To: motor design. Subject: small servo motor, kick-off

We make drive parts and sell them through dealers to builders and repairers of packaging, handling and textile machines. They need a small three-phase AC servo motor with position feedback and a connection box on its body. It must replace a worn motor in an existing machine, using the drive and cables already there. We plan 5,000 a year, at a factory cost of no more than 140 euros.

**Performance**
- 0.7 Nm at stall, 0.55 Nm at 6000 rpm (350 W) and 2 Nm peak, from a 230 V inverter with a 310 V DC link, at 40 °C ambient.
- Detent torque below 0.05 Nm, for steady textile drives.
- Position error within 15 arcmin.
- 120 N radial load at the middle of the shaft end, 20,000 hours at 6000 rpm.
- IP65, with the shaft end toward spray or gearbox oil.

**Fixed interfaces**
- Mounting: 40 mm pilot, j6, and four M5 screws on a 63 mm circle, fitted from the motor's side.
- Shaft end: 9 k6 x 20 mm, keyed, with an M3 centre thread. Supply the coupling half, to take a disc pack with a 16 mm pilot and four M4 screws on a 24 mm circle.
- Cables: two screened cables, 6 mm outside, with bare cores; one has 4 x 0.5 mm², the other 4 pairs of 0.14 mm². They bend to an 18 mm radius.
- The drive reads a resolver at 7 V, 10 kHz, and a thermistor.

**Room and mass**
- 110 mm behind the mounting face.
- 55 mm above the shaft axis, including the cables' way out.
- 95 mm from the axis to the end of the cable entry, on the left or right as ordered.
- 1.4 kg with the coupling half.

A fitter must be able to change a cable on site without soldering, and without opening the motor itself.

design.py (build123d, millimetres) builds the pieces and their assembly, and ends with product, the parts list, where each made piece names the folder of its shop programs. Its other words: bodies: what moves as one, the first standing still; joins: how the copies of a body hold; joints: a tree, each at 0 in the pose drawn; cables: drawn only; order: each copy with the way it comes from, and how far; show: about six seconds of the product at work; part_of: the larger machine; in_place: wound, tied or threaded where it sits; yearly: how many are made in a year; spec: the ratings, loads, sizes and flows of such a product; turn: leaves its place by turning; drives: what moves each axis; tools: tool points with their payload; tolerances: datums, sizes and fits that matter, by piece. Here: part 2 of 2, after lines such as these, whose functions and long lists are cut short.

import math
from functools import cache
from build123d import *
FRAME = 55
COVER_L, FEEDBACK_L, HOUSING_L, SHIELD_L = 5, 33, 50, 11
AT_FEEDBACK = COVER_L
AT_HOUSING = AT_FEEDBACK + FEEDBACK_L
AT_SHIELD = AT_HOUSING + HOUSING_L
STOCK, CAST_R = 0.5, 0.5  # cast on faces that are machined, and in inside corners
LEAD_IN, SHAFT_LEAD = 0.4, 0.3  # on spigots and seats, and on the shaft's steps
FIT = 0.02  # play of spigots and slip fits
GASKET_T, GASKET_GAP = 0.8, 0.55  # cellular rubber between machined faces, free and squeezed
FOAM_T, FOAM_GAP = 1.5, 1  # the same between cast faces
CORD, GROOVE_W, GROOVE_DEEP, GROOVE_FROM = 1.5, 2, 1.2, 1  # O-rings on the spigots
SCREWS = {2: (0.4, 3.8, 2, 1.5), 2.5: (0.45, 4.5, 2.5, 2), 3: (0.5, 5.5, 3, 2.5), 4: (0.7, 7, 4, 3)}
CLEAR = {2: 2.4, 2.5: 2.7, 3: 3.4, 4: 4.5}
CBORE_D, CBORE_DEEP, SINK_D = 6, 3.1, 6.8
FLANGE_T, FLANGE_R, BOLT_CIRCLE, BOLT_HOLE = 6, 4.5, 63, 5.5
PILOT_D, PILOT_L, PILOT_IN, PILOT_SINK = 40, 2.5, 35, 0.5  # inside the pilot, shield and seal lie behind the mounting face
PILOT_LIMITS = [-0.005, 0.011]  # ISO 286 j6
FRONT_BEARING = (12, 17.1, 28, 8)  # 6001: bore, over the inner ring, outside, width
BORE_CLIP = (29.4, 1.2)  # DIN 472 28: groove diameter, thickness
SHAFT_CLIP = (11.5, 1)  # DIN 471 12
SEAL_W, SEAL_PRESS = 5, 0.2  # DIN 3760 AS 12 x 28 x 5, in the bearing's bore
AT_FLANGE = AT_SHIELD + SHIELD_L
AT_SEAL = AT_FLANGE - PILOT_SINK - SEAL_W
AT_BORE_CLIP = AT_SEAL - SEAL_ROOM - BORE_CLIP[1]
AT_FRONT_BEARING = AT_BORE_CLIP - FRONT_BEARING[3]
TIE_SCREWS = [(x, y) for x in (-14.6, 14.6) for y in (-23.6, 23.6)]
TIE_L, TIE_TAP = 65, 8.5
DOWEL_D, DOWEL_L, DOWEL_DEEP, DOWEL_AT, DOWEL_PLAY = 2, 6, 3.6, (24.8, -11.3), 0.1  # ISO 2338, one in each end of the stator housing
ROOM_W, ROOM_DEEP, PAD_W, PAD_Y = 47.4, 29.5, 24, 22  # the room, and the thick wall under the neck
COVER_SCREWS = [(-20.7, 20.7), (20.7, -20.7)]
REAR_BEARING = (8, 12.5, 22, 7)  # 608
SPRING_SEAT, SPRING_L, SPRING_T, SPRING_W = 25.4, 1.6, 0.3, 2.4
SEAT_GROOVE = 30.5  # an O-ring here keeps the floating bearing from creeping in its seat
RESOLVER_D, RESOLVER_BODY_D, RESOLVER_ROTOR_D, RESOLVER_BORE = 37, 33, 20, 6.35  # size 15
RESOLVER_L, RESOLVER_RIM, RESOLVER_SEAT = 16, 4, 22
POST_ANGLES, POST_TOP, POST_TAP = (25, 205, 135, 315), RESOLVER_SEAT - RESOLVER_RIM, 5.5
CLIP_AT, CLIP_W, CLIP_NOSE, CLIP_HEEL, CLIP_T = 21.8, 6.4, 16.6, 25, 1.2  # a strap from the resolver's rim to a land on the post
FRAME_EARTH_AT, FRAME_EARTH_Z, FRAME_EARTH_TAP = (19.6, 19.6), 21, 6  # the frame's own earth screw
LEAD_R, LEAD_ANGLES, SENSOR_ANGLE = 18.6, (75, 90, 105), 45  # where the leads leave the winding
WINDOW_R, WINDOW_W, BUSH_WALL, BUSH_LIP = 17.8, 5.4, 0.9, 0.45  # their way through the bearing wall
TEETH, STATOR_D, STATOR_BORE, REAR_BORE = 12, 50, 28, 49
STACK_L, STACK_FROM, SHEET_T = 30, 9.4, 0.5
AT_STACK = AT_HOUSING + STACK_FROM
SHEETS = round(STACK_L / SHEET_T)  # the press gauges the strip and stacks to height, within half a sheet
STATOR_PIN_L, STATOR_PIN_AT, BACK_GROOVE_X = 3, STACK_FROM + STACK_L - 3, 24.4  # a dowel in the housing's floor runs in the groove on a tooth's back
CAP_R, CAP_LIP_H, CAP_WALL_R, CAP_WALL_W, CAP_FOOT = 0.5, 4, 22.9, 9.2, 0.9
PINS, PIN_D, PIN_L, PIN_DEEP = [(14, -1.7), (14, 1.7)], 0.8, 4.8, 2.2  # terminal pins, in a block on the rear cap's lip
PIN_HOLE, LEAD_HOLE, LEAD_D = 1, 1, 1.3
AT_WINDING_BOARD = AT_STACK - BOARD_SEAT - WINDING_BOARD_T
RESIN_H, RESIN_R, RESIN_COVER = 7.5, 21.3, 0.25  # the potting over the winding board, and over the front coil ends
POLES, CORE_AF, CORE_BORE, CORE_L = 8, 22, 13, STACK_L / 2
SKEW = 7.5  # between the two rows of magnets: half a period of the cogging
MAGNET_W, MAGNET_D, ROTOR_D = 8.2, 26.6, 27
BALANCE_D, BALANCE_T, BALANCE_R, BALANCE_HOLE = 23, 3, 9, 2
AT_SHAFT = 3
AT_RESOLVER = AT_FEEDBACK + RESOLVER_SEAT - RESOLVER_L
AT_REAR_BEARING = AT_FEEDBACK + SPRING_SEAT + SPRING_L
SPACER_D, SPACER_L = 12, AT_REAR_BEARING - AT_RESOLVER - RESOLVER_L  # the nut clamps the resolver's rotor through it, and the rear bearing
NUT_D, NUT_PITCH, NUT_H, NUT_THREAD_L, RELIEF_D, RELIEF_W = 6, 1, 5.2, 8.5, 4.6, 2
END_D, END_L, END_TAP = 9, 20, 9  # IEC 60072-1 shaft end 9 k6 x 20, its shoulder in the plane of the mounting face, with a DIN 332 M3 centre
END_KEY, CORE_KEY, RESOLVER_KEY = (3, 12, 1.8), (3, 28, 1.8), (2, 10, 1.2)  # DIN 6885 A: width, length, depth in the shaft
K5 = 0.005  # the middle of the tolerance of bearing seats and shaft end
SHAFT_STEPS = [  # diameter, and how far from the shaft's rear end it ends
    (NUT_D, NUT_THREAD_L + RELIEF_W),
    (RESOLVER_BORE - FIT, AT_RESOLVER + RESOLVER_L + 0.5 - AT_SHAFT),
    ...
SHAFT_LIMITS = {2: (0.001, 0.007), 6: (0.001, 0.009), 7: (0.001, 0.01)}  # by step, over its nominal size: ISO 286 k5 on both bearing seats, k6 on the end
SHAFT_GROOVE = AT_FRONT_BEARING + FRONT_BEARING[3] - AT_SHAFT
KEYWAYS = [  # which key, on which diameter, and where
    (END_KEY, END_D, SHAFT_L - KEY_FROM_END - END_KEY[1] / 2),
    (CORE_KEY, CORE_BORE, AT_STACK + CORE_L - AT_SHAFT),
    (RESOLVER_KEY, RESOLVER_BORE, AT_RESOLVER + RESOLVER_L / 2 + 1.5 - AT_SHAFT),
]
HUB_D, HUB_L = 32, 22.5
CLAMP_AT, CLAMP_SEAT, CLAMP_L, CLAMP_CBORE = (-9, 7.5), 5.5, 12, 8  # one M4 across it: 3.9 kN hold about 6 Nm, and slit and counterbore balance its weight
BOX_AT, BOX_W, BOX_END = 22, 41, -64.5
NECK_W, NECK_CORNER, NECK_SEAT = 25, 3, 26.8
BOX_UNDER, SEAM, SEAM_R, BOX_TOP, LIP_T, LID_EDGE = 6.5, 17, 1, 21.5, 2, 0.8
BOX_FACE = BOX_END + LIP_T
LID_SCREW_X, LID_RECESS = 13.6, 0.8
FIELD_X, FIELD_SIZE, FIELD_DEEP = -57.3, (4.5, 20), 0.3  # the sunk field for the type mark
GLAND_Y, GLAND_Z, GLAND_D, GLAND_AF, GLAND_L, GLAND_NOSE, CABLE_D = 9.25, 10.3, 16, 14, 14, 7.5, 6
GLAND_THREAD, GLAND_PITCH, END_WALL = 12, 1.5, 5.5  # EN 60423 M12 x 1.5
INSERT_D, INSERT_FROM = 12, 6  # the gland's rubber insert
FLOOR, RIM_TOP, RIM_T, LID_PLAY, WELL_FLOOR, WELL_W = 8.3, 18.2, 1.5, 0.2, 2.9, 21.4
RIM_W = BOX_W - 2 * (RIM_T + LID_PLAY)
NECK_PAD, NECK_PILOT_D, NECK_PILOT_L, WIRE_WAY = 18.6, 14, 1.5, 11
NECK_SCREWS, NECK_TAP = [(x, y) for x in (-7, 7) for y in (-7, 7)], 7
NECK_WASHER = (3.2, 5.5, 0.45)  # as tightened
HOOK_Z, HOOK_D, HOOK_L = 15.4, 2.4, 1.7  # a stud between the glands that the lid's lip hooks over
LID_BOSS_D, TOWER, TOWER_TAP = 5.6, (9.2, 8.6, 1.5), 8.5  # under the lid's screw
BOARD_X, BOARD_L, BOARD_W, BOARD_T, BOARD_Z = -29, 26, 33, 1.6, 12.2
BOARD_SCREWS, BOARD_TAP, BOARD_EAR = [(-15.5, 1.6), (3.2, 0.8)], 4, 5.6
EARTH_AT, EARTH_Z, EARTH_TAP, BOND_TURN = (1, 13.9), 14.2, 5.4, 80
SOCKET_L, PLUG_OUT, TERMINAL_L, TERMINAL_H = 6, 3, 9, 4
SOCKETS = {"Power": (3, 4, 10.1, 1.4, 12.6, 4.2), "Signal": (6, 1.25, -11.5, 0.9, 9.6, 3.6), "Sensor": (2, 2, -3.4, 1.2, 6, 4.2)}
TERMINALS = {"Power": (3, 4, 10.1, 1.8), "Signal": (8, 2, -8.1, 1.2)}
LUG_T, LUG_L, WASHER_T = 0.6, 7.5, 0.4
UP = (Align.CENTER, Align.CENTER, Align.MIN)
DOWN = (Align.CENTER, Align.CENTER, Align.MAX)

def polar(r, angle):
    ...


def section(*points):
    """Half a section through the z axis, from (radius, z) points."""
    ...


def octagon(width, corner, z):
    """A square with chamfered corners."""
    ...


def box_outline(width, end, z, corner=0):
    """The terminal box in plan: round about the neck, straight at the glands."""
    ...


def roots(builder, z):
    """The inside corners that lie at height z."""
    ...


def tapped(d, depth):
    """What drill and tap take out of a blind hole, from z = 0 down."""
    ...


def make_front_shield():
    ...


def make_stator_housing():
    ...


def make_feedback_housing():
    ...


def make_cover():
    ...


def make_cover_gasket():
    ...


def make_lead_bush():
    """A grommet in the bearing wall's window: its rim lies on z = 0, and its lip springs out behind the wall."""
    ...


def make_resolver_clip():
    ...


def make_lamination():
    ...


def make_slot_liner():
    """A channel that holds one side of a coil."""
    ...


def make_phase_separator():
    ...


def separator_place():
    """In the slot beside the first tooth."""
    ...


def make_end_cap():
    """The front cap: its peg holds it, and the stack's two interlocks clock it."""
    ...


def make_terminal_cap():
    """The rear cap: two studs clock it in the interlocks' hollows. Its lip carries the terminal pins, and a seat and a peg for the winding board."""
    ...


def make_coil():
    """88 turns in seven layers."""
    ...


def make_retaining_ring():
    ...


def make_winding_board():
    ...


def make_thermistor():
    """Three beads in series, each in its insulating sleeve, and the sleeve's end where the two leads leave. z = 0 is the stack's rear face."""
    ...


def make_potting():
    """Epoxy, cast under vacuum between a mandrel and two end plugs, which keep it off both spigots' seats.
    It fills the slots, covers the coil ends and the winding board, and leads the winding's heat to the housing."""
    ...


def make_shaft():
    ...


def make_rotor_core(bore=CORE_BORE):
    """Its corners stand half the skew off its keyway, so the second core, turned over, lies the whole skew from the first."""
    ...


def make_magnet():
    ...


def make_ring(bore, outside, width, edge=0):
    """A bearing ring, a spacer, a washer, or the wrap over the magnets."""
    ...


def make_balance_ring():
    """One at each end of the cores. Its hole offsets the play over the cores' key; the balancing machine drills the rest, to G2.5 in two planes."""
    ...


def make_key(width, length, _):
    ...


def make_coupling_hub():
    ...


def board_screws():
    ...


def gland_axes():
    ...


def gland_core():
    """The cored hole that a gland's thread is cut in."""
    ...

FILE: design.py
@cache
def cast_box_body():
    inner_end = BOX_FACE + END_WALL
    with BuildPart(mode=Mode.PRIVATE) as bulge:
        revolve(section((0, 0), (GLAND_D / 2, 0), (GLAND_D / 2, 10), (4, 14), (0, 14)))
    with BuildPart(mode=Mode.PRIVATE) as trough:
        revolve(section((0, END_WALL), (6.3, END_WALL + 0.5), (6.3, 9.3), (2.3, 13.3), (0, 13.3)))
    with BuildPart(mode=Mode.PRIVATE) as hook:
        revolve(section((0, 0), (HOOK_D / 2, 0), (HOOK_D / 2, HOOK_L - LEAD_IN), (HOOK_D / 2 - LEAD_IN, HOOK_L), (0, HOOK_L)))
    with BuildPart() as body:
        extrude(box_outline(BOX_W, BOX_END, SEAM), amount=BOX_UNDER - SEAM, taper=1)
        fillet(body.edges().group_by(Axis.Z)[0], LID_EDGE)
        extrude(box_outline(RIM_W, BOX_FACE - 1, SEAM), amount=RIM_TOP - SEAM, taper=2)
        # neck, with a pad that limits the gasket's squeeze and a pilot
        extrude(octagon(NECK_W + 0.2, NECK_CORNER, BOX_UNDER), amount=FOAM_GAP - BOX_UNDER, taper=1.2)
        fillet(roots(body, BOX_UNDER), CAST_R)
        with BuildSketch():
            RectangleRounded(NECK_PAD, NECK_PAD, 2.3)
        extrude(amount=FOAM_GAP)
        Cone(NECK_PILOT_D / 2 - 0.15, NECK_PILOT_D / 2 - 0.08, NECK_PILOT_L, align=DOWN)
        # under the floor: room for the glands' threads
        with Locations(*gland_axes()):
            add(bulge.part)
        split(bisect_by=Plane.XY.offset(RIM_TOP), keep=Keep.BOTTOM)
        # the gland face lies back behind the lid's lip, over a ledge that is notched for the glands
        with BuildSketch(Plane.XZ):
            with Locations((BOX_FACE, GLAND_Z - LID_PLAY)):
                RectangleRounded(10, BOX_TOP, SEAM_R, align=(Align.MAX, Align.MIN))
        extrude(amount=BOX_W, both=True, mode=Mode.SUBTRACT)
        with Locations(*gland_axes()):
            Cylinder(GLAND_D / 2 + LID_PLAY, LIP_T, align=DOWN, mode=Mode.SUBTRACT)
        fillet([edge for edge in body.edges().filter_by(Axis.Y) if abs(edge.center().X - BOX_FACE) + abs(edge.center().Z - SEAM) < 0.01], SEAM_R)
        # the stud for the lid's lip
        with Locations(Pos(BOX_FACE, 0, HOOK_Z) * Rot(0, -90, 0)):
            add(hook.part)
        # the room, the well in the neck and the wire way
        extrude(box_outline(RIM_W - 2 * RIM_T, inner_end, RIM_TOP, 1.5), amount=FLOOR - RIM_TOP, taper=1.8, mode=Mode.SUBTRACT)
        fillet(roots(body, FLOOR), CAST_R)
        with BuildSketch(Plane.XY.offset(FLOOR)) as well:
            RectangleRounded(WELL_W, WELL_W, 3.5)
            with Locations((LID_SCREW_X + 0.3, 0)):
                RectangleRounded(*TOWER, mode=Mode.SUBTRACT)
            fillet([v for v in well.vertices().group_by(Axis.X)[-1] if abs(v.Y) < TOWER[1] / 2], 0.9)
        extrude(amount=WELL_FLOOR - FLOOR, taper=2.5, mode=Mode.SUBTRACT)
        fillet(roots(body, WELL_FLOOR), CAST_R)
        with Locations((0, 0, WELL_FLOOR)):
            Cone(WIRE_WAY / 2, WIRE_WAY / 2 + 0.3, WELL_FLOOR + NECK_PILOT_L, align=DOWN, mode=Mode.SUBTRACT)
        with Locations(*gland_axes()):
            add(trough.part, mode=Mode.SUBTRACT)
            add(gland_core(), mode=Mode.SUBTRACT)
        # tower for the lid's screw, and bosses for board and earth
        with BuildSketch(Plane.XY.offset(FLOOR)):
            with Locations((LID_SCREW_X + 0.3, 0)):
                RectangleRounded(*TOWER)
        extrude(amount=RIM_TOP - FLOOR, taper=1.2)
        with Locations(*[(x, y, FLOOR) for x, y in board_screws()]):
            Cone(3, 2.8, BOARD_Z - FLOOR, align=UP)
        with BuildSketch(Plane.XY.offset(FLOOR)):
            with Locations((EARTH_AT[0], EARTH_AT[1] + 1)):
                SlotCenterToCenter(2, 6.2, rotation=90)
        extrude(amount=EARTH_Z - FLOOR, taper=3)
        with Locations((*EARTH_AT, EARTH_Z), (LID_SCREW_X, 0, RIM_TOP)):
            Cone(0.9, 1.1, EARTH_TAP + 0.5, align=DOWN, mode=Mode.SUBTRACT)
    return body.part


def make_box_body():
    with BuildPart() as body:
        add(cast_box_body())
        with BuildSketch(Plane.YZ.offset(BOX_FACE)):
            with Locations((-GLAND_Y, GLAND_Z), (GLAND_Y, GLAND_Z)):
                Circle(GLAND_THREAD / 2)
        extrude(amount=END_WALL + 1, mode=Mode.SUBTRACT)
        with Locations(*[(x, y, WELL_FLOOR) for x, y in NECK_SCREWS]):
            Hole(CLEAR[3] / 2, WELL_FLOOR)
        with Locations((LID_SCREW_X, 0, RIM_TOP)):
            add(tapped(3, TOWER_TAP), mode=Mode.SUBTRACT)
        with Locations((*EARTH_AT, EARTH_Z)):
            add(tapped(3, EARTH_TAP), mode=Mode.SUBTRACT)
        with Locations(*[(x, y, BOARD_Z) for x, y in board_screws()]):
            add(tapped(2, BOARD_TAP), mode=Mode.SUBTRACT)
    return body.part


@cache
def cast_box_lid():
    """Heights as in the box body."""
    ceiling = RIM_TOP + FOAM_GAP
    with BuildPart() as lid:
        extrude(box_outline(BOX_W, BOX_END, SEAM), amount=BOX_TOP - SEAM, taper=1.5)
        fillet(lid.edges().group_by(Axis.Z)[-1], LID_EDGE)
        extrude(box_outline(BOX_W - 2 * RIM_T, BOX_FACE - LID_PLAY, SEAM), amount=ceiling - SEAM, taper=3, mode=Mode.SUBTRACT)
        # the lip that hangs over the gland end, notched for the glands
        with BuildSketch(Plane.XY.offset(SEAM)):
            with Locations((BOX_END, 0)):
                Rectangle(LIP_T - LID_PLAY, BOX_W, align=(Align.MIN, Align.CENTER))
        extrude(amount=GLAND_Z - SEAM, taper=1.5)
        fillet(lid.edges().group_by(Axis.Z)[0].sort_by(Axis.X)[-1], SEAM_R - 0.1)
        for side in (-1, 1):
            with BuildSketch(Plane.XZ.offset(side * (BOX_W - RIM_T) / 2)):
                with Locations((BOX_FACE - LID_PLAY + SEAM_R, SEAM - SEAM_R)):
                    Rectangle(SEAM_R + 0.3, SEAM_R, align=(Align.MAX, Align.MIN))
                    Circle(SEAM_R + 0.05, mode=Mode.SUBTRACT)
            extrude(amount=RIM_T / 2 - 0.05, both=True)
        with BuildSketch(Plane.YZ.offset(BOX_END)):
            with Locations((-GLAND_Y, GLAND_Z), (GLAND_Y, GLAND_Z)):
                Circle(GLAND_D / 2 + LID_PLAY)
        extrude(amount=LIP_T + LID_PLAY, mode=Mode.SUBTRACT)
        with BuildSketch(Plane.XY.offset(BOX_TOP)):
            with Locations((FIELD_X, 0)):
                RectangleRounded(*FIELD_SIZE, 0.6)
        extrude(amount=-FIELD_DEEP, taper=15, mode=Mode.SUBTRACT)
        # the boss that the screw draws down on its tower
        with Locations((LID_SCREW_X, 0, RIM_TOP)):
            Cone(LID_BOSS_D / 2, LID_BOSS_D / 2 + 0.05, FOAM_GAP, align=UP)
        fillet(roots(lid, ceiling), 0.3)
    return lid.part


def make_box_lid():
    with BuildPart() as lid:
        add(cast_box_lid())
        with Locations((LID_SCREW_X, 0, BOX_TOP - LID_RECESS)):
            CounterSinkHole(CLEAR[3] / 2, SINK_D / 2, 3, 90)
            Cylinder(SINK_D / 2, 1, align=UP, mode=Mode.SUBTRACT)
        # the gasket lifts this hole against the underside of the body's stud
        with BuildSketch(Plane.YZ.offset(BOX_END)):
            with Locations((0, HOOK_Z + LID_PLAY / 2)):
                Circle((HOOK_D + LID_PLAY) / 2)
        extrude(amount=LIP_T, mode=Mode.SUBTRACT)
    return lid.part


def make_lid_gasket():
    """A full sheet: it seals rim and screw tower, and insulates the lid over the board."""
    with BuildPart() as gasket:
        with BuildSketch():
            add(box_outline(RIM_W, BOX_FACE + 0.3, 0, 0.5))
            with Locations((LID_SCREW_X, 0)):
                Circle(LID_BOSS_D / 2 + 0.2, mode=Mode.SUBTRACT)
        extrude(amount=FOAM_T)
    return gasket.part


def make_neck_gasket():
    with BuildPart() as gasket:
        with BuildSketch():
            add(octagon(NECK_W, NECK_CORNER, 0))
            RectangleRounded(NECK_PAD + 0.3, NECK_PAD + 0.3, 2.5, mode=Mode.SUBTRACT)
        extrude(amount=FOAM_T)
    return gasket.part


def make_terminal_board():
    with BuildPart() as board:
        with BuildSketch() as outline:
            RectangleRounded(BOARD_L, BOARD_W, 1)
            with Locations(BOARD_SCREWS[0]):
                SlotCenterPoint((BOARD_EAR / 2, 0), (0, 0), BOARD_EAR)
            fillet([v for v in outline.vertices() if abs(v.X + BOARD_L / 2) < 0.01 and abs(v.Y) < BOARD_EAR], 1)
            with Locations(*BOARD_SCREWS):
                Circle(CLEAR[2] / 2, mode=Mode.SUBTRACT)
        extrude(amount=BOARD_T)
    return board.part


# ---------------------------------------------------------------- bought parts

def way_places(count, pitch, middle=0, *_):
    return [middle + (k - (count - 1) / 2) * pitch for k in range(count)]


def partitions(kind):
    """Walls between the power socket's ways lengthen their creepage, and bar the two smaller plugs."""
    count, pitch = SOCKETS[kind][:2]
    return way_places(count - 1, pitch) if kind == "Power" else []


def make_socket(kind):
    """Side-entry socket, its mouth at x = 0 toward +x, with a key slot and a window for the plug's latch."""
    width, height = SOCKETS[kind][-2:]
    with BuildPart() as socket:
        Box(SOCKET_L, width, height, align=(Align.MAX, Align.CENTER, Align.MIN))
        with Locations((0, 0, height / 2)):
            Box(SOCKET_L - 1.2, width - 1.6, height - 1.2, align=(Align.MAX, Align.CENTER, Align.CENTER), mode=Mode.SUBTRACT)
        for y in partitions(kind):
            with Locations((0, y)):
                Box(SOCKET_L, 0.6, height, align=(Align.MAX, Align.CENTER, Align.MIN))
        with Locations((-2.5, 0, height)):
            Box(1.6, 1.6, 1, align=DOWN, mode=Mode.SUBTRACT)
        with Locations((-SOCKET_L / 2 + 0.6, width / 2 - 1.3, height)):
            Box(SOCKET_L - 1.2, 0.8, 1, align=DOWN, mode=Mode.SUBTRACT)
    return socket.part


def make_plug(kind):
    count, pitch, _, wire, width, height = SOCKETS[kind]
    roof = height - 0.65
    with BuildPart() as plug:
        with Locations((PLUG_OUT, 0, height / 2)):
            Box(SOCKET_L - 1.2 + PLUG_OUT, width - 1.7, height - 1.3, align=(Align.MAX, Align.CENTER, Align.CENTER))
        for y in partitions(kind):
            with Locations((0.1, y)):
                Box(SOCKET_L, 0.7, height, align=(Align.MAX, Align.CENTER, Align.MIN), mode=Mode.SUBTRACT)
        with BuildSketch(Plane.XZ):
            Polygon((-3.2, roof), (-1.75, roof), (-1.75, roof + 0.4), align=None)
        extrude(amount=0.7, both=True)
        # key rib, and a ridge to pull it by
        with Locations((-SOCKET_L / 2 + 0.6, width / 2 - 1.3, roof)):
            Box(SOCKET_L - 1.3, 0.6, 0.5, align=UP)
        with Locations((PLUG_OUT - 0.4, 0, roof)):
            Box(0.8, width - 1.7, 0.5, align=UP)
        with BuildSketch(Plane.YZ.offset(PLUG_OUT)):
            with Locations(*[(y, height / 2) for y in way_places(count, pitch)]):
                Circle(wire / 2)
        extrude(amount=-1, mode=Mode.SUBTRACT)
    return plug.part


def make_terminal(kind):
    """Push-in terminal block, its mouths at x = 0 toward +x, with a release button over each way."""
    count, pitch, _, wire = TERMINALS[kind]
    with BuildPart() as block:
        Box(TERMINAL_L, count * pitch + 0.2, TERMINAL_H - 0.3, align=(Align.MAX, Align.CENTER, Align.MIN))
        with Locations(*[(-TERMINAL_L / 2, y, TERMINAL_H) for y in way_places(count, pitch)]):
            Box(3, pitch / 2, 0.3, align=DOWN)
        with BuildSketch(Plane.YZ):
            with Locations(*[(y, TERMINAL_H / 2) for y in way_places(count, pitch)]):
                Circle(wire / 2)
        extrude(amount=-3, mode=Mode.SUBTRACT)
    return block.part


def make_earth_lug():
    with BuildPart() as lug:
        with BuildSketch():
            Circle(2.8)
            Rectangle(LUG_L, 2.4, align=(Align.MAX, Align.CENTER))
            Circle(1.6, mode=Mode.SUBTRACT)
        extrude(amount=LUG_T)
        with BuildSketch(Plane.YZ.offset(-LUG_L)):
            with Locations((0, 1.5)):
                Circle(1.4)
                Circle(0.8, mode=Mode.SUBTRACT)
        extrude(amount=4.5)
    return lug.part


def make_gland():
    """Seat at z = 0, thread below; a round cap with two flats for a slotted tube spanner."""
    r, thread_r, bore, insert = GLAND_D / 2, GLAND_THREAD / 2, CABLE_D / 2 + 1, INSERT_D / 2
    with BuildPart() as gland:
        revolve(section((bore, -END_WALL), (thread_r - 0.6, -END_WALL), (thread_r, 0.6 - END_WALL), (thread_r, 0.8), (7.3, 0.8), (7.3, 0), (r, 0),
                        (r, GLAND_L - LEAD_IN), (r - LEAD_IN, GLAND_L), (insert, GLAND_L), (insert, INSERT_FROM), (bore, INSERT_FROM)))
        with Locations((0, 0, LIP_T)), GridLocations(GLAND_AF + 4, 0, 2, 1):
            Box(4, GLAND_D, GLAND_L, align=UP, mode=Mode.SUBTRACT)
    return gland.part


def make_gland_insert():
    """It grips and seals the cable, and its tapered nose eases the bend."""
    r, bore, tip = INSERT_D / 2, CABLE_D / 2, GLAND_L + GLAND_NOSE
    with BuildPart() as insert:
        revolve(section((bore, INSERT_FROM), (r, INSERT_FROM), (r, GLAND_L), (r + 0.8, GLAND_L), (bore + 1, tip - 0.5), (bore + 0.5, tip), (bore, tip)))
    return insert.part


def make_resolver_stator():
    bore = RESOLVER_ROTOR_D / 2 + 0.3
    with BuildPart() as stator:
        revolve(section((bore, 0), (RESOLVER_BODY_D / 2 - 0.5, 0), (RESOLVER_BODY_D / 2, 0.5),
                        (RESOLVER_BODY_D / 2, RESOLVER_L - RESOLVER_RIM), (RESOLVER_D / 2, RESOLVER_L - RESOLVER_RIM),
                        (RESOLVER_D / 2, RESOLVER_L - LEAD_IN), (RESOLVER_D / 2 - LEAD_IN, RESOLVER_L), (bore, RESOLVER_L)))
    return stator.part


def make_resolver_rotor():
    width, _, deep = RESOLVER_KEY
    with BuildPart() as rotor:
        add(make_ring(RESOLVER_BORE, RESOLVER_ROTOR_D, RESOLVER_L, LEAD_IN))
        Box(RESOLVER_BORE / 2 + width - deep + 0.2, width + FIT, RESOLVER_L, align=(Align.MIN, Align.CENTER, Align.MIN), mode=Mode.SUBTRACT)
    return rotor.part


def make_shaft_seal():
    """The sprung lip faces outward, against water and gearbox oil; the second lip faces the bearing, and keeps a fill of grease between the two.
    Both are drawn into the shaft that they press on."""
    r, shaft = (FRONT_BEARING[2] + SEAL_PRESS) / 2, FRONT_BEARING[0] / 2
    with BuildPart() as seal:
        revolve(section((r - 0.4, 0), (r, 0.8), (r, SEAL_W), (r - 1.6, SEAL_W), (r - 1.6, 1.5), (shaft + 2.2, 1.5), (shaft + 2.2, SEAL_W - 1), (shaft + 0.7, SEAL_W - 1),
                        (shaft - 0.15, SEAL_W - 1.9), (shaft + 0.8, 1.6), (shaft + 0.8, 1.2), (shaft - 0.05, 0.6), (shaft - 0.05, 0.4), (shaft + 1.2, 0.5), (shaft + 1.6, 0)))
    return seal.part


def make_circlip(groove, thickness, width, lug):
    """width: how far the band stands out of its groove, negative in a bore."""
    way = math.copysign(1, width)
    with BuildPart() as clip:
        with BuildSketch():
            Circle(groove / 2 + max(width, 0))
            Circle(groove / 2 + min(width, 0), mode=Mode.SUBTRACT)
            with Locations(*[polar(groove / 2 + way * lug * 0.6, 90 + side * 130 * lug / groove) for side in (-1, 1)]):
                Circle(lug / 2)
                Circle(lug / 4, mode=Mode.SUBTRACT)
            Polygon((0, 0), polar(groove, 90 - 60 * lug / groove), polar(groove, 90 + 60 * lug / groove), align=None, mode=Mode.SUBTRACT)
        extrude(amount=thickness)
    return clip.part


def make_wave_spring():
    """Three waves, drawn a little into seat and bearing."""
    swing, outside = SPRING_L + 0.2 - SPRING_T, REAR_BEARING[2] / 2 - 0.3
    rims = [Edge.make_spline([Vector(*polar(r, a), swing / 2 * (1 + math.cos(math.radians(3 * a))) - 0.1) for a in range(0, 360, 15)], periodic=True)
            for r in (outside - SPRING_W, outside)]
    with BuildPart() as spring:
        add(Solid.extrude(Face.make_surface_from_curves(*rims), (0, 0, SPRING_T)))
    return spring.part


def make_o_ring(bore, cord):
    with BuildPart() as ring:
        Torus((bore + cord) / 2, cord / 2)
    return ring.part


def make_screw(d, length, head="cap"):
    """head: cap (ISO 4762), button (ISO 7380) or sunk (ISO 10642)."""
    pitch, head_d, head_h, key = SCREWS[d]
    shank = [(0, -length), (d / 2 - 0.6 * pitch, -length), (d / 2, 0.6 * pitch - length)]
    top = {"cap": [(d / 2, 0), (head_d / 2, 0), (head_d / 2, 0.9 * head_h), (head_d / 2 - 0.1 * head_h, head_h), (0, head_h)],
           "button": [(d / 2, 0), (0.95 * d, 0), (0.95 * d, 0.1 * d), (0.75 * d, 0.35 * d), (0.4 * d, 0.55 * d), (0, 0.55 * d)],
           "sunk": [(d / 2, -0.62 * d), (1.12 * d, 0), (0, 0)]}[head]
    with BuildPart() as screw:
        revolve(section(*shank, *top))
        with BuildSketch(Plane.XY.offset(top[-1][1])):
            RegularPolygon((key if head == "cap" else 2) / 2, 6, major_radius=False)
        extrude(amount=-0.45 * d, mode=Mode.SUBTRACT)
    return screw.part


def make_nut():
    """ISO 4032."""
    flats = 5
    with BuildPart() as nut:
        with BuildSketch():
            RegularPolygon(flats, 6, major_radius=False)
        extrude(amount=NUT_H)
        revolve(section((NUT_D / 2, 0), (flats, 0), (flats + 1, 0.8), (flats + 1, NUT_H - 0.8), (flats, NUT_H), (NUT_D / 2, NUT_H)), mode=Mode.INTERSECT)
    return nut.part


def make_pin(d, length):
    """A dowel, or a terminal pin."""
    with BuildPart() as pin:
        Cylinder(d / 2, length, align=UP)
        chamfer(pin.edges().filter_by(GeomType.CIRCLE), d / 10)
    return pin.part


# ---------------------------------------------------------------- assembly

MOTOR = Plane((0, 0, FRAME / 2), x_dir=(-1, 0, 0), z_dir=(0, 1, 0))
BOX = Pos(0, BOX_AT, FRAME / 2 + NECK_SEAT)
OVER = Rot(180, 0, 0)
TOOTH_ANGLES = [k * 360 / TEETH for k in range(TEETH)]
MAGNETS = [(row * CORE_L, 90 + (k + 0.5) * 360 / POLES + (0.5 - row) * SKEW) for row in (0, 1) for k in range(POLES)]  # place along the stack, and angle


def on_axis(z, angle=0, x=0, y=0):
    return MOTOR.location * Rot(0, 0, angle) * Pos(x, y, z)


def socket_place(kind):
    return BOX * Pos(BOARD_X + BOARD_L / 2, SOCKETS[kind][2], BOARD_Z + BOARD_T)


def terminal_place(kind):
    return BOX * Pos(BOARD_X - BOARD_L / 2, TERMINALS[kind][2], BOARD_Z + BOARD_T) * Rot(0, 0, 180)


def key_place(k):
    (_, _, deep), d, z = KEYWAYS[k]
    return on_axis(AT_SHAFT + z, 90, d / 2 - deep) * Rot(0, 90, 0)


if __name__ == "__main__":
    lamination, liner, cap, terminal_cap, coil, pin = make_lamination(), make_slot_liner(), make_end_cap(), make_terminal_cap(), make_coil(), make_pin(PIN_D, PIN_L)
    ring, core, magnet, balance_ring, clip = make_retaining_ring(), make_rotor_core(), make_magnet(), make_balance_ring(), make_resolver_clip()
    tie_screw, short_screw, clip_screw, board_screw, dowel = make_screw(3, TIE_L), make_screw(3, 8), make_screw(2.5, 6), make_screw(2, 5), make_pin(DOWEL_D, DOWEL_L)
    lug, earth_washer, earth_screw, neck_washer = make_earth_lug(), make_ring(3.2, 6, WASHER_T), make_screw(3, 6, "button"), make_ring(*NECK_WASHER)
    box_earth, frame_earth = BOX * Pos(*EARTH_AT, EARTH_Z), on_axis(AT_FEEDBACK + FRAME_EARTH_Z, 0, *FRAME_EARTH_AT) * OVER
    on_lugs = [box_earth * Pos(0, 0, 2 * LUG_T), frame_earth * Pos(0, 0, LUG_T)]
    gland, gland_insert, gland_ring = make_gland(), make_gland_insert(), make_o_ring(GLAND_THREAD, 1)
    middle = AT_STACK + STACK_L / 2
    gland_places = [BOX * Pos(BOX_FACE, y, GLAND_Z) * Rot(0, -90, 0) * Rot(0, 0, 60) for y in (-GLAND_Y, GLAND_Y)]
    assembly = Compound(children=[
        on_axis(AT_HOUSING) * make_stator_housing(),  # Stator housing-1
        on_axis(AT_SHIELD) * make_front_shield(),  # Front shield-1
        on_axis(AT_FEEDBACK) * make_feedback_housing(),  # Feedback housing-1
        on_axis(AT_HOUSING) * make_lead_bush(),  # Lead bush-1
        on_axis(0) * make_cover(),  # Rear cover-1
        on_axis(COVER_L - (GASKET_GAP + GASKET_T) / 2) * make_cover_gasket(),  # Cover gasket-1
        *[on_axis(CBORE_DEEP, 0, x, y) * OVER * short_screw for x, y in COVER_SCREWS],  # Cover screw
        *[on_axis(AT_FLANGE - CBORE_DEEP, 0, x, y) * tie_screw for x, y in TIE_SCREWS],  # Tie screw
        *[on_axis(z - DOWEL_L / 2, 0, *DOWEL_AT) * dowel for z in (AT_SHIELD, AT_HOUSING)],  # Dowel
        on_axis(AT_HOUSING + STATOR_PIN_AT, 0, 0, -FRAME / 2) * Rot(-90, 0, 0) * make_pin(DOWEL_D, STATOR_PIN_L),  # Stator pin-1
        on_axis(AT_SHIELD - GROOVE_FROM - GROOVE_W / 2) * make_o_ring(STATOR_D - 2 * CORD, CORD),  # Front O-ring-1
        on_axis(AT_HOUSING + GROOVE_FROM + GROOVE_W / 2) * make_o_ring(REAR_BORE - 2 * CORD, CORD),  # Rear O-ring-1
        *[on_axis(AT_STACK + k * SHEET_T, a) * lamination for a in TOOTH_ANGLES for k in range(SHEETS)],  # Lamination
        *[on_axis(middle, a) * Rot(turn, 0, 0) * liner for a in TOOTH_ANGLES for turn in (0, 180)],  # Slot liner
        *[on_axis(middle, a) * separator_place() * make_phase_separator() for a in TOOTH_ANGLES],  # Phase separator
        *[on_axis(AT_STACK + STACK_L, a) * cap for a in TOOTH_ANGLES],  # End cap
        *[on_axis(AT_STACK, a) * OVER * terminal_cap for a in TOOTH_ANGLES],  # Terminal cap
        *[on_axis(AT_STACK - CAP_LIP_H + PIN_DEEP, a, x, y) * OVER * pin for a in TOOTH_ANGLES for x, y in PINS],  # Terminal pin
        *[on_axis(middle, a) * coil for a in TOOTH_ANGLES],  # Coil
        *[on_axis(middle) * Rot(turn, 0, 0) * Pos(0, 0, STACK_L / 2 + CAP_FOOT) * ring for turn in (0, 180)],  # Retaining ring
        on_axis(AT_WINDING_BOARD) * make_winding_board(),  # Winding board-1
        on_axis(AT_STACK) * make_thermistor(),  # Thermistor-1
        on_axis(middle) * make_potting(),  # Potting-1
        on_axis(AT_SHAFT) * make_shaft(),  # Shaft-1
        on_axis(AT_STACK, 90) * core,  # Rotor core-1
        on_axis(AT_STACK + STACK_L, 90) * OVER * core,  # Rotor core-2
        *[on_axis(AT_STACK + z, a) * magnet for z, a in MAGNETS],  # Magnet
        on_axis(AT_STACK) * make_ring(MAGNET_D, ROTOR_D, STACK_L),  # Rotor wrap-1
        *[on_axis(z, 90) * balance_ring for z in (AT_STACK + STACK_L, AT_STACK - BALANCE_T)],  # Balance ring
        on_axis(AT_FRONT_BEARING) * make_ring(*FRONT_BEARING[:2], FRONT_BEARING[3], 0.3),  # Front bearing inner ring-1
        on_axis(AT_FRONT_BEARING) * make_ring(FRONT_BEARING[1] + 0.6, *FRONT_BEARING[2:], 0.3),  # Front bearing outer ring-1
        on_axis(AT_REAR_BEARING) * make_ring(*REAR_BEARING[:2], REAR_BEARING[3], 0.3),  # Rear bearing inner ring-1
        on_axis(AT_REAR_BEARING) * make_ring(REAR_BEARING[1] + 0.6, *REAR_BEARING[2:], 0.3),  # Rear bearing outer ring-1
        on_axis(AT_BORE_CLIP) * make_circlip(*BORE_CLIP, -2.6, 4),  # Bore circlip-1
        on_axis(AT_SHAFT + SHAFT_GROOVE) * make_circlip(*SHAFT_CLIP, 1.8, 3),  # Shaft circlip-1
        on_axis(AT_FEEDBACK + SPRING_SEAT) * make_wave_spring(),  # Wave spring-1
        on_axis(AT_FEEDBACK + SEAT_GROOVE) * make_o_ring(21.5, CORD),  # Bearing O-ring-1
        on_axis(AT_SEAL) * make_shaft_seal(),  # Shaft seal-1
        on_axis(AT_RESOLVER) * make_resolver_stator(),  # Resolver stator-1
        on_axis(AT_RESOLVER, 90) * make_resolver_rotor(),  # Resolver rotor-1
        on_axis(AT_REAR_BEARING - SPACER_L) * make_ring(REAR_BEARING[0] + 0.05, SPACER_D, SPACER_L, 0.1),  # Resolver spacer-1
        on_axis(AT_RESOLVER) * OVER * make_nut(),  # Resolver nut-1
        *[on_axis(AT_FEEDBACK + POST_TOP, a, CLIP_AT) * OVER * clip for a in POST_ANGLES[:2]],  # Resolver clip
        *[on_axis(AT_FEEDBACK + POST_TOP - CLIP_T, a, CLIP_AT) * OVER * clip_screw for a in POST_ANGLES[:2]],  # Clip screw
        key_place(0) * make_key(*END_KEY),  # Key-1
        key_place(1) * make_key(*CORE_KEY),  # Core key-1
        key_place(2) * make_key(*RESOLVER_KEY),  # Resolver key-1
        on_axis(AT_FLANGE, 90) * make_coupling_hub(),  # Coupling hub-1
        on_axis(AT_FLANGE + CLAMP_AT[1], 90, CLAMP_AT[0], CLAMP_SEAT) * Rot(-90, 0, 0) * make_screw(4, CLAMP_L),  # Clamp screw-1
        BOX * make_box_body(),  # Box body-1
        BOX * make_box_lid(),  # Box lid-1

        BOX * Pos(0, 0, (FOAM_GAP - FOAM_T) / 2) * make_neck_gasket(),  # Neck gasket-1
        BOX * Pos(0, 0, RIM_TOP + (FOAM_GAP - FOAM_T) / 2) * make_lid_gasket(),  # Lid gasket-1
        *[BOX * Pos(x, y, WELL_FLOOR) * neck_washer for x, y in NECK_SCREWS],  # Neck washer
        *[BOX * Pos(x, y, WELL_FLOOR + NECK_WASHER[2]) * short_screw for x, y in NECK_SCREWS],  # Neck screw
        BOX * Pos(LID_SCREW_X, 0, BOX_TOP - LID_RECESS - 0.04) * make_screw(3, 10, "sunk"),  # Lid screw-1
        *[place * gland for place in gland_places],  # Cable gland
        *[place * gland_insert for place in gland_places],  # Gland insert
        *[place * Pos(0, 0, 0.4) * gland_ring for place in gland_places],  # Gland O-ring
        BOX * Pos(BOARD_X, 0, BOARD_Z) * make_terminal_board(),  # Terminal board-1
        *[BOX * Pos(x, y, BOARD_Z + BOARD_T) * board_screw for x, y in board_screws()],  # Board screw
        terminal_place("Power") * make_terminal("Power"),  # Power terminal-1
        terminal_place("Signal") * make_terminal("Signal"),  # Signal terminal-1
        socket_place("Power") * make_socket("Power"),  # Power socket-1
        socket_place("Signal") * make_socket("Signal"),  # Signal socket-1
        socket_place("Sensor") * make_socket("Sensor"),  # Sensor socket-1
        socket_place("Power") * make_plug("Power"),  # Power plug-1
        socket_place("Signal") * make_plug("Signal"),  # Signal plug-1
        socket_place("Sensor") * make_plug("Sensor"),  # Sensor plug-1
        *[place * lug for place in (box_earth, box_earth * Pos(0, 0, LUG_T) * Rot(0, 0, BOND_TURN), frame_earth)],  # Earth lug
        *[place * earth_washer for place in on_lugs],  # Earth washer
        *[place * Pos(0, 0, WASHER_T) * earth_screw for place in on_lugs],  # Earth screw
    ])


# ---------------------------------------------------------------- wiring

def copies(name, count, first=1):
    return [f"{name}-{k}" for k in range(first, first + count)]


def in_motor(point, heading):
    """A cable's point and heading, given in the motor's axes."""
    return ["stator", list(MOTOR.from_local_coords(point)), [-heading[0], heading[2], heading[1]]]


def in_box(point, heading):
    return ["stator", list(BOX.position + Vector(point)), list(heading)]


BOARD_TOP = BOARD_Z + BOARD_T
EARTH_COLOUR = "#7ab32e"
SHEATH_END = BOX_FACE + END_WALL + 2
CABLE_RUNS = {  # outside the glands: how far the bend leans from upright toward +y, and its arcs by radius and angle
    -1: (-11, [(18, 57), (18, 57), (80, 8)]),
    1: (48, [(18, 34), (18, 34), (80, 16)]),
}


def sheath(side):
    lean, arcs = CABLE_RUNS[side]
    out, up = Vector(-1, 0, 0), Vector(0, *polar(1, 90 - lean))
    point, turned = Vector(BOX_FACE - GLAND_L - GLAND_NOSE + 2, side * GLAND_Y, GLAND_Z), 0
    through = [in_box((SHEATH_END, side * GLAND_Y, GLAND_Z), out), in_box(point, out)]
    for radius, angle in arcs:
        along, aside = polar(2 * radius * math.sin(math.radians(angle / 2)), turned + angle / 2)
        point, turned = point + out * along + up * aside, turned + angle
        along, aside = polar(1, turned)
        through.append(in_box(point, out * along + up * aside))
    return {"d": CABLE_D, "finish": "#b4b0a8 plastic", "through": through}


def wire(d, colour, *through):
    return {"d": d, "finish": f"{colour} plastic", "through": list(through)}


def into_plug(kind, y):
    """The last stretch of one of the motor's leads."""
    return [in_box((BOARD_X + BOARD_L / 2 + PLUG_OUT - 0.9 + straight, y, BOARD_TOP + SOCKETS[kind][-1] / 2), (-1, 0, 0)) for straight in (1.5, 0)]


def into_terminal(y):
    """The last stretch of a cable's core."""
    return [in_box((BOARD_X - BOARD_L / 2 + inside, y, BOARD_TOP + TERMINAL_H / 2), (1, 0, 0)) for inside in (-0.5, 2.9)]


def core_start(side, place):
    return in_box((SHEATH_END, side * GLAND_Y + place[0], GLAND_Z + place[1]), (1, 0, 0))


def up_the_neck(x, y, *heights):
    return [in_box((x, y, z), (0, 0, 1)) for z in (*heights, WELL_FLOOR + 1.1)]


def phase_lead(colour, angle, way):
    x, y = polar(LEAD_R, angle)
    return wire(LEAD_D, colour, *[in_motor((x, y, z), (0, 0, -1)) for z in (AT_WINDING_BOARD, AT_STACK - RESIN_H)], in_motor((x, WINDOW_R + 0.3, AT_FEEDBACK + ROOM_DEEP), (0, 0, -1)),
                *up_the_neck(-0.55 * x, 3.2, -2.5), *into_plug("Power", way))


def resolver_lead(colour, x, way):
    top = math.sqrt((RESOLVER_BODY_D / 2) ** 2 - x ** 2)
    return wire(0.8, colour, *up_the_neck(x, -3.4, top - NECK_SEAT), *into_plug("Signal", way))


def sensor_lead(aside, neck_y, way):
    x, y = polar(WINDOW_R + 0.3 + aside, SENSOR_ANGLE)
    return wire(1.1, "white", in_motor((x, y, AT_STACK - RESIN_H), (0, 0, -1)), in_motor((x, y, AT_FEEDBACK + ROOM_DEEP), (0, 0, -1)),
                in_motor((x - 2.5, y + 3.6, AT_RESOLVER + RESOLVER_L + 1.5), (-0.55, 0.55, -0.6)), *up_the_neck(-4.2, neck_y, -2), *into_plug("Sensor", way))


def frame_bond():
    """The earth lead from the box's screw to the frame's own."""
    x, y = polar(-1, BOND_TURN)
    return wire(LEAD_D, EARTH_COLOUR, in_motor((FRAME_EARTH_AT[0] - LUG_L, FRAME_EARTH_AT[1], AT_FEEDBACK + FRAME_EARTH_Z - 1.5), (-1, 0, 0)), *up_the_neck(-1, 0, -1.5),
                in_box((EARTH_AT[0] + LUG_L * x, EARTH_AT[1] + LUG_L * y, EARTH_Z + LUG_T + 1.5), (-x, -y, 0)))


def wiring():
    phases, signals = ("grey", "brown", "black"), ("red", "orange", "yellow", "green", "blue", "purple", "white", "white")
    power_ways, signal_ways = way_places(*TERMINALS["Power"])[::-1], way_places(*TERMINALS["Signal"])
    under_board = FLOOR + 1.6
    return [
        sheath(1), sheath(-1),
        *[wire(1.5, colour, core_start(1, polar(1.3, a)), *into_terminal(way)) for colour, a, way in zip(phases, (0, 90, 180), power_ways)],
        wire(1.5, EARTH_COLOUR, core_start(1, (0, -1.3)), in_box((BOARD_X - BOARD_L / 2, 12, under_board), (1, 0.15, 0)),
             in_box((BOARD_X + BOARD_L / 2 - 3, 14.6, under_board), (1, 0, 0)), in_box((EARTH_AT[0] - LUG_L, EARTH_AT[1], EARTH_Z + 1.5), (1, 0, 0))),
        frame_bond(),
        *[wire(0.9, colour, core_start(-1, ((way - TERMINALS["Signal"][2]) / 3.5, 0.6 * (-1) ** k)), *into_terminal(way)) for k, (colour, way) in enumerate(zip(signals, signal_ways))],
        *map(phase_lead, phases, LEAD_ANGLES, way_places(*SOCKETS["Power"])[::-1]),
        *map(resolver_lead, signals, (2.5, 1.5, 0.5, -0.5, -1.5, -2.5), way_places(*SOCKETS["Signal"])),
        *map(sensor_lead, (0.57, -0.57), (-0.6, 0.6), way_places(*SOCKETS["Sensor"])),
    ]


# ---------------------------------------------------------------- product

def put(names, way=None, travel=0):
    step = {"put": [names] if isinstance(names, str) else list(names)}
    return {**step, "from": list(way), "travel": travel} if way else step


def across(angle):
    """A direction square to the shaft, at that angle in the motor's axes."""
    x, y = polar(1, angle)
    return -x, 0, y


FRONT, REAR, ABOVE, BELOW, GLAND_END, ROUND_END = (0, 1, 0), (0, -1, 0), (0, 0, 1), (0, 0, -1), (-1, 0, 0), (1, 0, 0)
STACKS = [copies("Lamination", SHEETS, k * SHEETS + 1) for k in range(TEETH)]


def tooth_steps(k):
    stack, angle = STACKS[k], TOOTH_ANGLES[k]
    return {"group": f"tooth {k + 1}", "steps": [
        put(stack[0]), *[put(sheet, FRONT, 2) for sheet in stack[1:]],
        put(f"End cap-{k + 1}", FRONT, 6), put(f"Terminal cap-{k + 1}", REAR, 6), put(copies("Terminal pin", 2, 2 * k + 1), REAR, 6),
        put(f"Slot liner-{2 * k + 1}", across(angle + 90), 8), put(f"Slot liner-{2 * k + 2}", across(angle - 90), 8),
        {"put": [f"Coil-{k + 1}"], "in_place": "wound"}]}


def tooth_joins(k):
    stack, coil, caps, pins = STACKS[k], f"Coil-{k + 1}", [f"End cap-{k + 1}", f"Terminal cap-{k + 1}"], copies("Terminal pin", 2, 2 * k + 1)
    return [*[[a, b, "press"] for a, b in zip(stack, stack[1:])],  # the interlocks
            [stack[-1], "Retaining ring-1", "press"], [stack[0], "Retaining ring-2", "press"], [stack[-1], caps[0], "press"], [stack[0], caps[1], "press"],  # the pegs
            [stack[0], "Stator housing-1", "glue"],  # the whole ring of teeth is shrunk in, then bonded by the potting
            *[[coil, other, "glue"] for other in (*caps, *copies("Slot liner", 2, 2 * k + 1))],  # by the potting
            *[join for pin in pins for join in ([pin, caps[1], "press"], [coil, pin, "solder"], [pin, "Winding board-1", "solder"])]]


def made(folder, material, finish=None, **more):
    return {"folder": folder, "material": material, **({"finish": finish} if finish else {}), **more}


def bought(name, material, finish, **more):
    return {"bought": name, "material": material, "finish": finish, **more}


def thread(d, pitch, start, end, male=False):
    return {"male": male, "d": d, "pitch": pitch, "from": list(start), "to": list(end)}


RESOLVER = "frameless resolver size 15, single speed, 7 V 10 kHz, 10 arcmin, rotor with keyway"
GLAND = "EMC cable gland M12 x 1.5, IP68, for a screened 6 mm cable, with sealing insert"
LOCKED = [("Tie screw", 4, "Feedback housing-1"), ("Cover screw", 2, "Feedback housing-1"), ("Clip screw", 2, "Feedback housing-1"), ("Neck screw", 4, "Feedback housing-1"),
          ("Board screw", 2, "Box body-1"), ("Lid screw", 1, "Box body-1"), ("Clamp screw", 1, "Coupling hub-1"), ("Resolver nut", 1, "Shaft-1")]
ON_BOARD = [*[f"{kind} terminal-1" for kind in TERMINALS], *[f"{kind} socket-1" for kind in SOCKETS]]
product = {
    "name": "AC servo motor 55 mm, 0.7 Nm, 6000 rpm, with resolver and terminal box",
    "yearly": 5000,
    "part_of": "packaging machine",
    "pieces": {
        "Stator housing": made("stator_housing", "aluminium 6063-T6", "#222326 paint"),
        "Front shield": made("front_shield", "aluminium A380", "aluminium"),
        "Feedback housing": made("feedback_housing", "aluminium A380", "aluminium"),
        "Rear cover": made("rear_cover", "aluminium A380", "aluminium"),
        "Box body": made("box_body", "zinc", "nickel"),
        "Box lid": made("box_lid", "zinc", "nickel"),
        "Lamination": made("lamination", "electrical steel M400-50A"),
        "Slot liner": made("slot_liner", "PET", "#e8dfc0 plastic"),
        "Phase separator": made("phase_separator", "PET", "#e8dfc0 plastic"),
        "End cap": made("end_cap", "PA6-GF30 V0", "black plastic"),
        "Terminal cap": made("terminal_cap", "PA6-GF30 V0", "black plastic"),
        "Retaining ring": made("retaining_ring", "PA6-GF30 V0", "black plastic"),
        "Lead bush": made("lead_bush", "silicone", "black rubber"),
        "Winding board": made("winding_board", "FR4"),
        "Terminal board": made("terminal_board", "FR4"),
        "Shaft": made("shaft", "alloy steel 42CrMo4", "steel", threads=[thread(NUT_D, NUT_PITCH, (0, 0, 0), (0, 0, NUT_THREAD_L), True)]),
        "Rotor core": made("rotor_core", "sintered steel"),
        "Balance ring": made("balance_ring", "brass C360", "brass"),
        "Coupling hub": made("coupling_hub", "aluminium 6061-T6", "aluminium"),
        "Resolver clip": made("resolver_clip", "stainless spring steel 301"),
        # the three gaskets are closed-cell EPDM
        "Cover gasket": made("cover_gasket", "foam", "black rubber"),
        "Neck gasket": made("neck_gasket", "foam", "black rubber"),
        "Lid gasket": made("lid_gasket", "foam", "black rubber"),
        "Coil": bought("enamelled copper wire 0.375 mm, class 200, 88 turns", "copper", "copper", grams=7.3),
        "Terminal pin": bought("round terminal pin 0.8 x 4.8 with a knurled foot, tinned", "phosphor bronze", "tin"),
        "Potting": bought("two-part filled epoxy potting resin, class F, cast under vacuum", "resin", "clear", grams=9),
        "Magnet": bought("NdFeB magnet N42SH, loaf 8.2 x 2.3 x 15, nickel-plated", "steel", "nickel", grams=1.95),
        "Rotor wrap": bought("aramid roving in epoxy, wound 0.2 thick", "fabric", "#d8b43a plastic", grams=0.7),
        "Thermistor": bought("triple PTC thermistor 145 C, DIN 44082, beads and both leads in double polyester and aramid sleeves: reinforced insulation, tested at 4 kV", "PET", "blue plastic"),
        "Resolver stator": bought(RESOLVER, "steel", "steel", grams=48),
        "Resolver rotor": bought(RESOLVER, "steel", "copper", grams=22),
        "Resolver spacer": bought("spacer bush 8 x 12 x 5, faces ground", "steel", "steel"),
        # both bearings are 2Z C3, greased for life with a polyurea grease for 150 C
        "Front bearing inner ring": {"bought": "BEARING 6001"},
        "Front bearing outer ring": {"bought": "BEARING 6001"},
        "Rear bearing inner ring": {"bought": "BEARING 608"},
        "Rear bearing outer ring": {"bought": "BEARING 608"},
        "Bore circlip": bought("circlip for bores DIN 472 28 x 1.2", "spring steel", "blackened steel", flexible=True),
        "Shaft circlip": bought("circlip for shafts DIN 471 12 x 1", "spring steel", "blackened steel", flexible=True),
        "Wave spring": bought("bearing preload wave spring for a 22 mm bore, 3 waves, strip 2.4 x 0.3, free height 2.8, 60 N at 1.6", "spring steel", "steel", flexible=True),
        "Shaft seal": bought("radial shaft seal DIN 3760 AS 12 x 28 x 5, two lips, greased, stainless garter", "rubber FKM", "#5a3a2c plastic", grams=4),
        "Front O-ring": {"bought": "ORING 47x1.5"},
        "Rear O-ring": {"bought": "ORING 46x1.5"},
        "Bearing O-ring": {"bought": "ORING 21.5x1.5"},
        "Gland O-ring": {"bought": "ORING 12x1"},
        "Cable gland": bought(GLAND, "brass", "nickel", grams=17, threads=[thread(GLAND_THREAD, GLAND_PITCH, (0, 0, 0), (0, 0, -END_WALL), True)]),
        "Gland insert": bought(GLAND, "rubber NBR", "#4f4a45 plastic", grams=1.3),
        "Key": bought("parallel key DIN 6885 A 3 x 3 x 12", "steel C45", "steel"),
        "Core key": bought("parallel key DIN 6885 A 3 x 3 x 28", "steel C45", "steel"),
        "Resolver key": bought("parallel key DIN 6885 A 2 x 2 x 10", "steel C45", "steel"),
        "Dowel": {"bought": f"ISO2338 {DOWEL_D}x{DOWEL_L}"},
        "Stator pin": {"bought": f"ISO2338 {DOWEL_D}x{STATOR_PIN_L}"},
        "Power terminal": bought("SMD push-in terminal block, 3 ways at 4 mm, 0.2 to 0.75 mm2, 9 A 320 V", "PA6-GF30 V0", "black plastic", grams=0.9),
        "Signal terminal": bought("SMD push-in terminal block, 8 ways at 2 mm, 0.08 to 0.25 mm2, 2 A 50 V", "PA6-GF30 V0", "#efe9d8 plastic", grams=1.1),
        "Power socket": bought("SMD side-entry socket, 3 shrouded ways at 4 mm, keyed, 6 A 400 V", "PA6-GF30 V0", "black plastic", grams=0.6),
        "Power plug": bought("crimp plug, 3 shrouded ways at 4 mm, keyed, latching, 6 A 400 V", "PA6-GF30 V0", "black plastic", grams=0.6),
        "Signal socket": bought("SMD side-entry socket, 6 ways at 1.25 mm, keyed, 1 A 50 V", "PA6-GF30 V0", "#efe9d8 plastic", grams=0.3),
        "Signal plug": bought("crimp plug, 6 ways at 1.25 mm, keyed, latching, 1 A 50 V", "PA6-GF30 V0", "#efe9d8 plastic", grams=0.3),
        "Sensor socket": bought("SMD side-entry socket, 2 ways at 2 mm, keyed, 2 A 100 V", "PA6-GF30 V0", "blue plastic", grams=0.2),
        "Sensor plug": bought("crimp plug, 2 ways at 2 mm, keyed, latching, 2 A 100 V", "PA6-GF30 V0", "blue plastic", grams=0.2),
        "Earth lug": bought("ring terminal for M3 and 0.5 mm2, tinned", "copper", "tin"),
        "Earth washer": bought("serrated lock washer DIN 6798 A 3.2", "spring steel", "zinc steel"),
        # they follow the zinc as it settles under the neck screws, which are tightened to 0.5 Nm only
        "Neck washer": bought("conical lock washer 3.2 x 5.5 x 0.45 for cap screws, captive", "spring steel", "blackened steel"),
        "Resolver nut": {"bought": f"ISO4032 M{NUT_D}"},
        "Tie screw": {"bought": f"ISO4762 M3x{TIE_L}", "finish": "zinc steel"},
        "Cover screw": {"bought": "ISO4762 M3x8", "finish": "zinc steel"},
        "Neck screw": {"bought": "ISO4762 M3x8"},
        "Earth screw": {"bought": "ISO7380 M3x6", "finish": "zinc steel"},
        "Clip screw": {"bought": "ISO4762 M2.5x6"},
        "Board screw": {"bought": "ISO4762 M2x5"},
        "Lid screw": {"bought": "ISO10642 M3x10", "finish": "zinc steel"},
        "Clamp screw": {"bought": f"ISO4762 M4x{CLAMP_L}", "finish": "zinc steel"},
    },
    "bodies": {
        "stator": ["Stator housing-1"],
        "rotor": ["Shaft-1", *copies("Rotor core", 2), *copies("Magnet", len(MAGNETS)), "Rotor wrap-1", "Front bearing inner ring-1", "Rear bearing inner ring-1", "Shaft circlip-1",
                  *copies("Balance ring", 2), "Resolver rotor-1", "Resolver spacer-1", "Resolver nut-1", "Key-1", "Core key-1", "Resolver key-1", "Coupling hub-1", "Clamp screw-1"],
    },
    "joins": [
        *[join for k in range(TEETH) for join in tooth_joins(k)],
        *[["Potting-1", other, "glue"] for other in ("Stator housing-1", "Thermistor-1", *copies("Retaining ring", 2), *copies("Phase separator", TEETH))],
        *[[part, "Shaft-1", "glue"] for part in (*copies("Rotor core", 2), *copies("Balance ring", 2))], ["Coupling hub-1", "Shaft-1", "clamp"],
        *[[pin, "Stator housing-1", "press"] for pin in copies("Dowel", 2)], ["Stator pin-1", "Stator housing-1", "glue"],  # a retaining compound for 230 C, which also seals it
        ["Front bearing inner ring-1", "Shaft-1", "press"], ["Rear bearing inner ring-1", "Shaft-1", "press"],
        *[[f"Magnet-{k + 1}", other, "glue"] for k in range(len(MAGNETS)) for other in (f"Rotor core-{k // POLES + 1}", "Rotor wrap-1")],
        ["Shaft seal-1", "Front shield-1", "press"], ["Lead bush-1", "Feedback housing-1", "snap"],
        ["Rear bearing outer ring-1", "Bearing O-ring-1", "press"],  # gripped against turning, but free to slide with the wave spring
        # a medium thread locker, which a key still undoes
        *[[screw, part, "glue"] for name, count, part in LOCKED for screw in copies(name, count)],
        *[[part, "Terminal board-1", "solder"] for part in ON_BOARD],
        *[[f"{kind} plug-1", f"{kind} socket-1", "snap"] for kind in SOCKETS],
    ],
    "joints": [{"name": "shaft", "type": "hinge", "on": "stator", "moves": "rotor", "at": [0, AT_FRONT_BEARING, FRAME / 2], "axis": [0, 1, 0]}],
    # 4 x 88 turns a phase give 29 V between lines per 1000 rpm, and 0.45 Nm/A when hot: 0.7 Nm at stall, 0.55 Nm at 6000 rpm, 2 Nm peak up to about 4500 rpm.
    "drives": [{"joint": "shaft", "by": ["Coil-1", "Magnet-1"], "rated": 0.55, "peak": 2, "speed": 36000, "brake": False}],
    "tools": [{"on": "Coupling hub-1", "at": [0, AT_FLANGE + END_L / 2, FRAME / 2], "payload_kg": 12}],  # it carries no weight: this is the rated radial load of 120 N
    # U, V, W: 310 V DC link, 1.6 A at stall, 4.9 A peak; power cable 4 x 0.5, push-in terminals, terminal board, plug, phase leads, winding board, twelve coils in star.
    # U is black, V brown and W grey; in that sequence the shaft turns clockwise, seen from its free end (IEC 60034-8).
    # Earth: the power cable's fourth core, on a screw of its own in the box, and from its lug a 0.5 mm2 lead to a screw in the feedback housing; the glands bond both screens.
    # Resolver: 7 V 10 kHz 50 mA from the inverter, sine and cosine back to it; signal cable 4 x 2 x 0.14, push-in terminals, terminal board, plug, six leads.
    # Thermistor, one bead a phase: 2.5 V 1 mA from the inverter's overtemperature trip; the signal cable's fourth pair, push-in terminals, terminal board, a plug of its own, two sleeved leads.
    "cables": wiring(),
    "order": [
        *[tooth_steps(k) for k in range(TEETH)],
        {"group": "wound stator", "steps": [
            put("@tooth 1"), *[put(f"@tooth {k}", FRONT, 45) for k in range(2, TEETH + 1)], put(copies("Phase separator", TEETH), FRONT, 42),
            put("Retaining ring-1", FRONT, 10), put("Retaining ring-2", REAR, 12), put("Winding board-1", REAR, 5), put("Thermistor-1", REAR, 5)]},
        {"group": "magnet rotor", "steps": [  # it is magnetised and balanced before it takes its bearing
            put("Shaft-1"), put("Balance ring-1", REAR, 79), put("Core key-1", ABOVE, 5), put("Rotor core-2", REAR, 76), put("Rotor core-1", REAR, 61), put("Balance ring-2", REAR, 46),
            *[put(f"Magnet-{k + 1}", across(a), 6) for k, (_, a) in enumerate(MAGNETS)],
            {"put": ["Rotor wrap-1"], "in_place": "wound"}, put(["Rear bearing inner ring-1", "Rear bearing outer ring-1"], REAR, 38),
            put("Resolver spacer-1", REAR, 31), put("Resolver key-1", ABOVE, 5)]},  # the spacer first: it doesn't pass the key
        {"group": "front end", "steps": [
            put("Front shield-1"), put("Front O-ring-1", REAR, 8), put(["Front bearing inner ring-1", "Front bearing outer ring-1"], FRONT, 19), put("Bore circlip-1", FRONT, 11),
            put("@magnet rotor", REAR, 42), put("Shaft circlip-1", FRONT, 31), put("Shaft seal-1", FRONT, 30)]},
        {"group": "rear end", "steps": [put("Feedback housing-1"), put("Lead bush-1", FRONT, 10), put("Rear O-ring-1", FRONT, 8),
                                        put("Wave spring-1", FRONT, 14), put("Bearing O-ring-1", FRONT, 10)]},
        {"group": "terminals", "steps": [put("Terminal board-1"), *[put(part, ABOVE, 5) for part in ON_BOARD]]},
        *[{"group": f"gland {n}", "steps": [put([f"Cable gland-{n}", f"Gland insert-{n}"]), put(f"Gland O-ring-{n}", ROUND_END, 9)]} for n in (1, 2)],
        *[{"group": f"neck screw {n}", "steps": [put(f"Neck screw-{n}"), put(f"Neck washer-{n}", BELOW, 10)]} for n in range(1, 5)],
        put("Stator housing-1"), put("Stator pin-1", BELOW, 5), put("Dowel-1", FRONT, 5), put("Dowel-2", REAR, 5),
        put("@wound stator", FRONT, 52), {"put": ["Potting-1"], "in_place": "poured"},  # the housing is warmed to 180 C first
        put("@rear end", REAR, 10), put("@front end", FRONT, 88), put(copies("Tie screw", 4), FRONT, 72),
        put("Earth lug-3", REAR, 25), put("Earth washer-2", REAR, 25), put("Earth screw-2", REAR, 29),
        put(["Resolver stator-1", "Resolver rotor-1"], REAR, 27), put("Resolver nut-1", REAR, 11),
        put(copies("Resolver clip", 2), REAR, 21), put(copies("Clip screw", 2), REAR, 27),  # the resolver is turned to the winding's zero before these are tightened
        put("Neck gasket-1", ABOVE, 5), put("Box body-1", ABOVE, 8), *[put(f"@neck screw {n}", ABOVE, 26) for n in range(1, 5)],
        put("@terminals", ABOVE, 12), put(copies("Board screw", 2), ABOVE, 15), put("@gland 1", GLAND_END, 9), put("@gland 2", GLAND_END, 9),
        {"put": [f"{kind} plug-1" for kind in SOCKETS], "path": [[5.2, 0, 0], [0, 0, 9]]},
        put("Earth lug-1", ABOVE, 10), put("Earth lug-2", ABOVE, 10), put("Earth washer-1", ABOVE, 10), put("Earth screw-1", ABOVE, 15),
        put("Lid gasket-1", ABOVE, 5),
        {"put": ["Box lid-1"], "turn": {"at": list(BOX.position + Vector(BOX_FACE, 0, HOOK_Z)), "axis": [0, -1, 0], "angle": 3}, "path": [[-2.2, 0, 0], [0, 0, 12]]},  # hooked on, then swung down
        put("Lid screw-1", ABOVE, 13),
        put("Cover gasket-1", REAR, 5), put("Rear cover-1", REAR, 8), put(copies("Cover screw", 2), REAR, 14),
        put("Key-1", ABOVE, 5), put("Coupling hub-1", FRONT, 23), put("Clamp screw-1", across(180), 30),
    ],
    "show": [{"move": {"shaft": 135}, "seconds": 0.7}, {"move": {"shaft": 270}, "seconds": 0.7}, {"move": {"shaft": -90}, "seconds": 1.3},
             {"move": {"shaft": 1080}, "seconds": 3.3, "steady": True}],
    "tolerances": {
        "Stator housing": {"features": [{"at": [STATOR_D / 2, 0, STACK_FROM + STACK_L / 2], "size": "H7"}]},  # it keeps its grip on the teeth when hot
        "Front shield": {"features": [{"at": [PILOT_D / 2, 0, SHIELD_L + PILOT_L / 2], "size": PILOT_LIMITS}]},
        "Shaft": {"features": [{"at": [SHAFT_STEPS[k][0] / 2, 0, SHAFT_STEPS[k - 1][1] + 2], "size": [round(limit - K5, 3) for limit in limits]} for k, limits in SHAFT_LIMITS.items()]},
    },
    "spec": {
        "size": [None, AT_FLANGE + HUB_L, FRAME / 2 + NECK_SEAT + BOX_TOP],
        "grams": 1250,  # estimate: 1.2 kg for the motor, and its coupling hub
        "volts": 230, "watts": 350, "ip": 65,  # the inverter's supply and the power at the shaft; the motor is never on the mains itself
        "mates": [["Front shield-1", f"PCD {BOLT_CIRCLE}"]],
        "loads": [{"on": "Coupling hub-1", "newtons": 120, "way": [0, 0, -1], "at": [0, AT_FLANGE + END_L / 2, FRAME / 2]}, {"joint": "shaft", "newton_metres": 2}],
    },
}
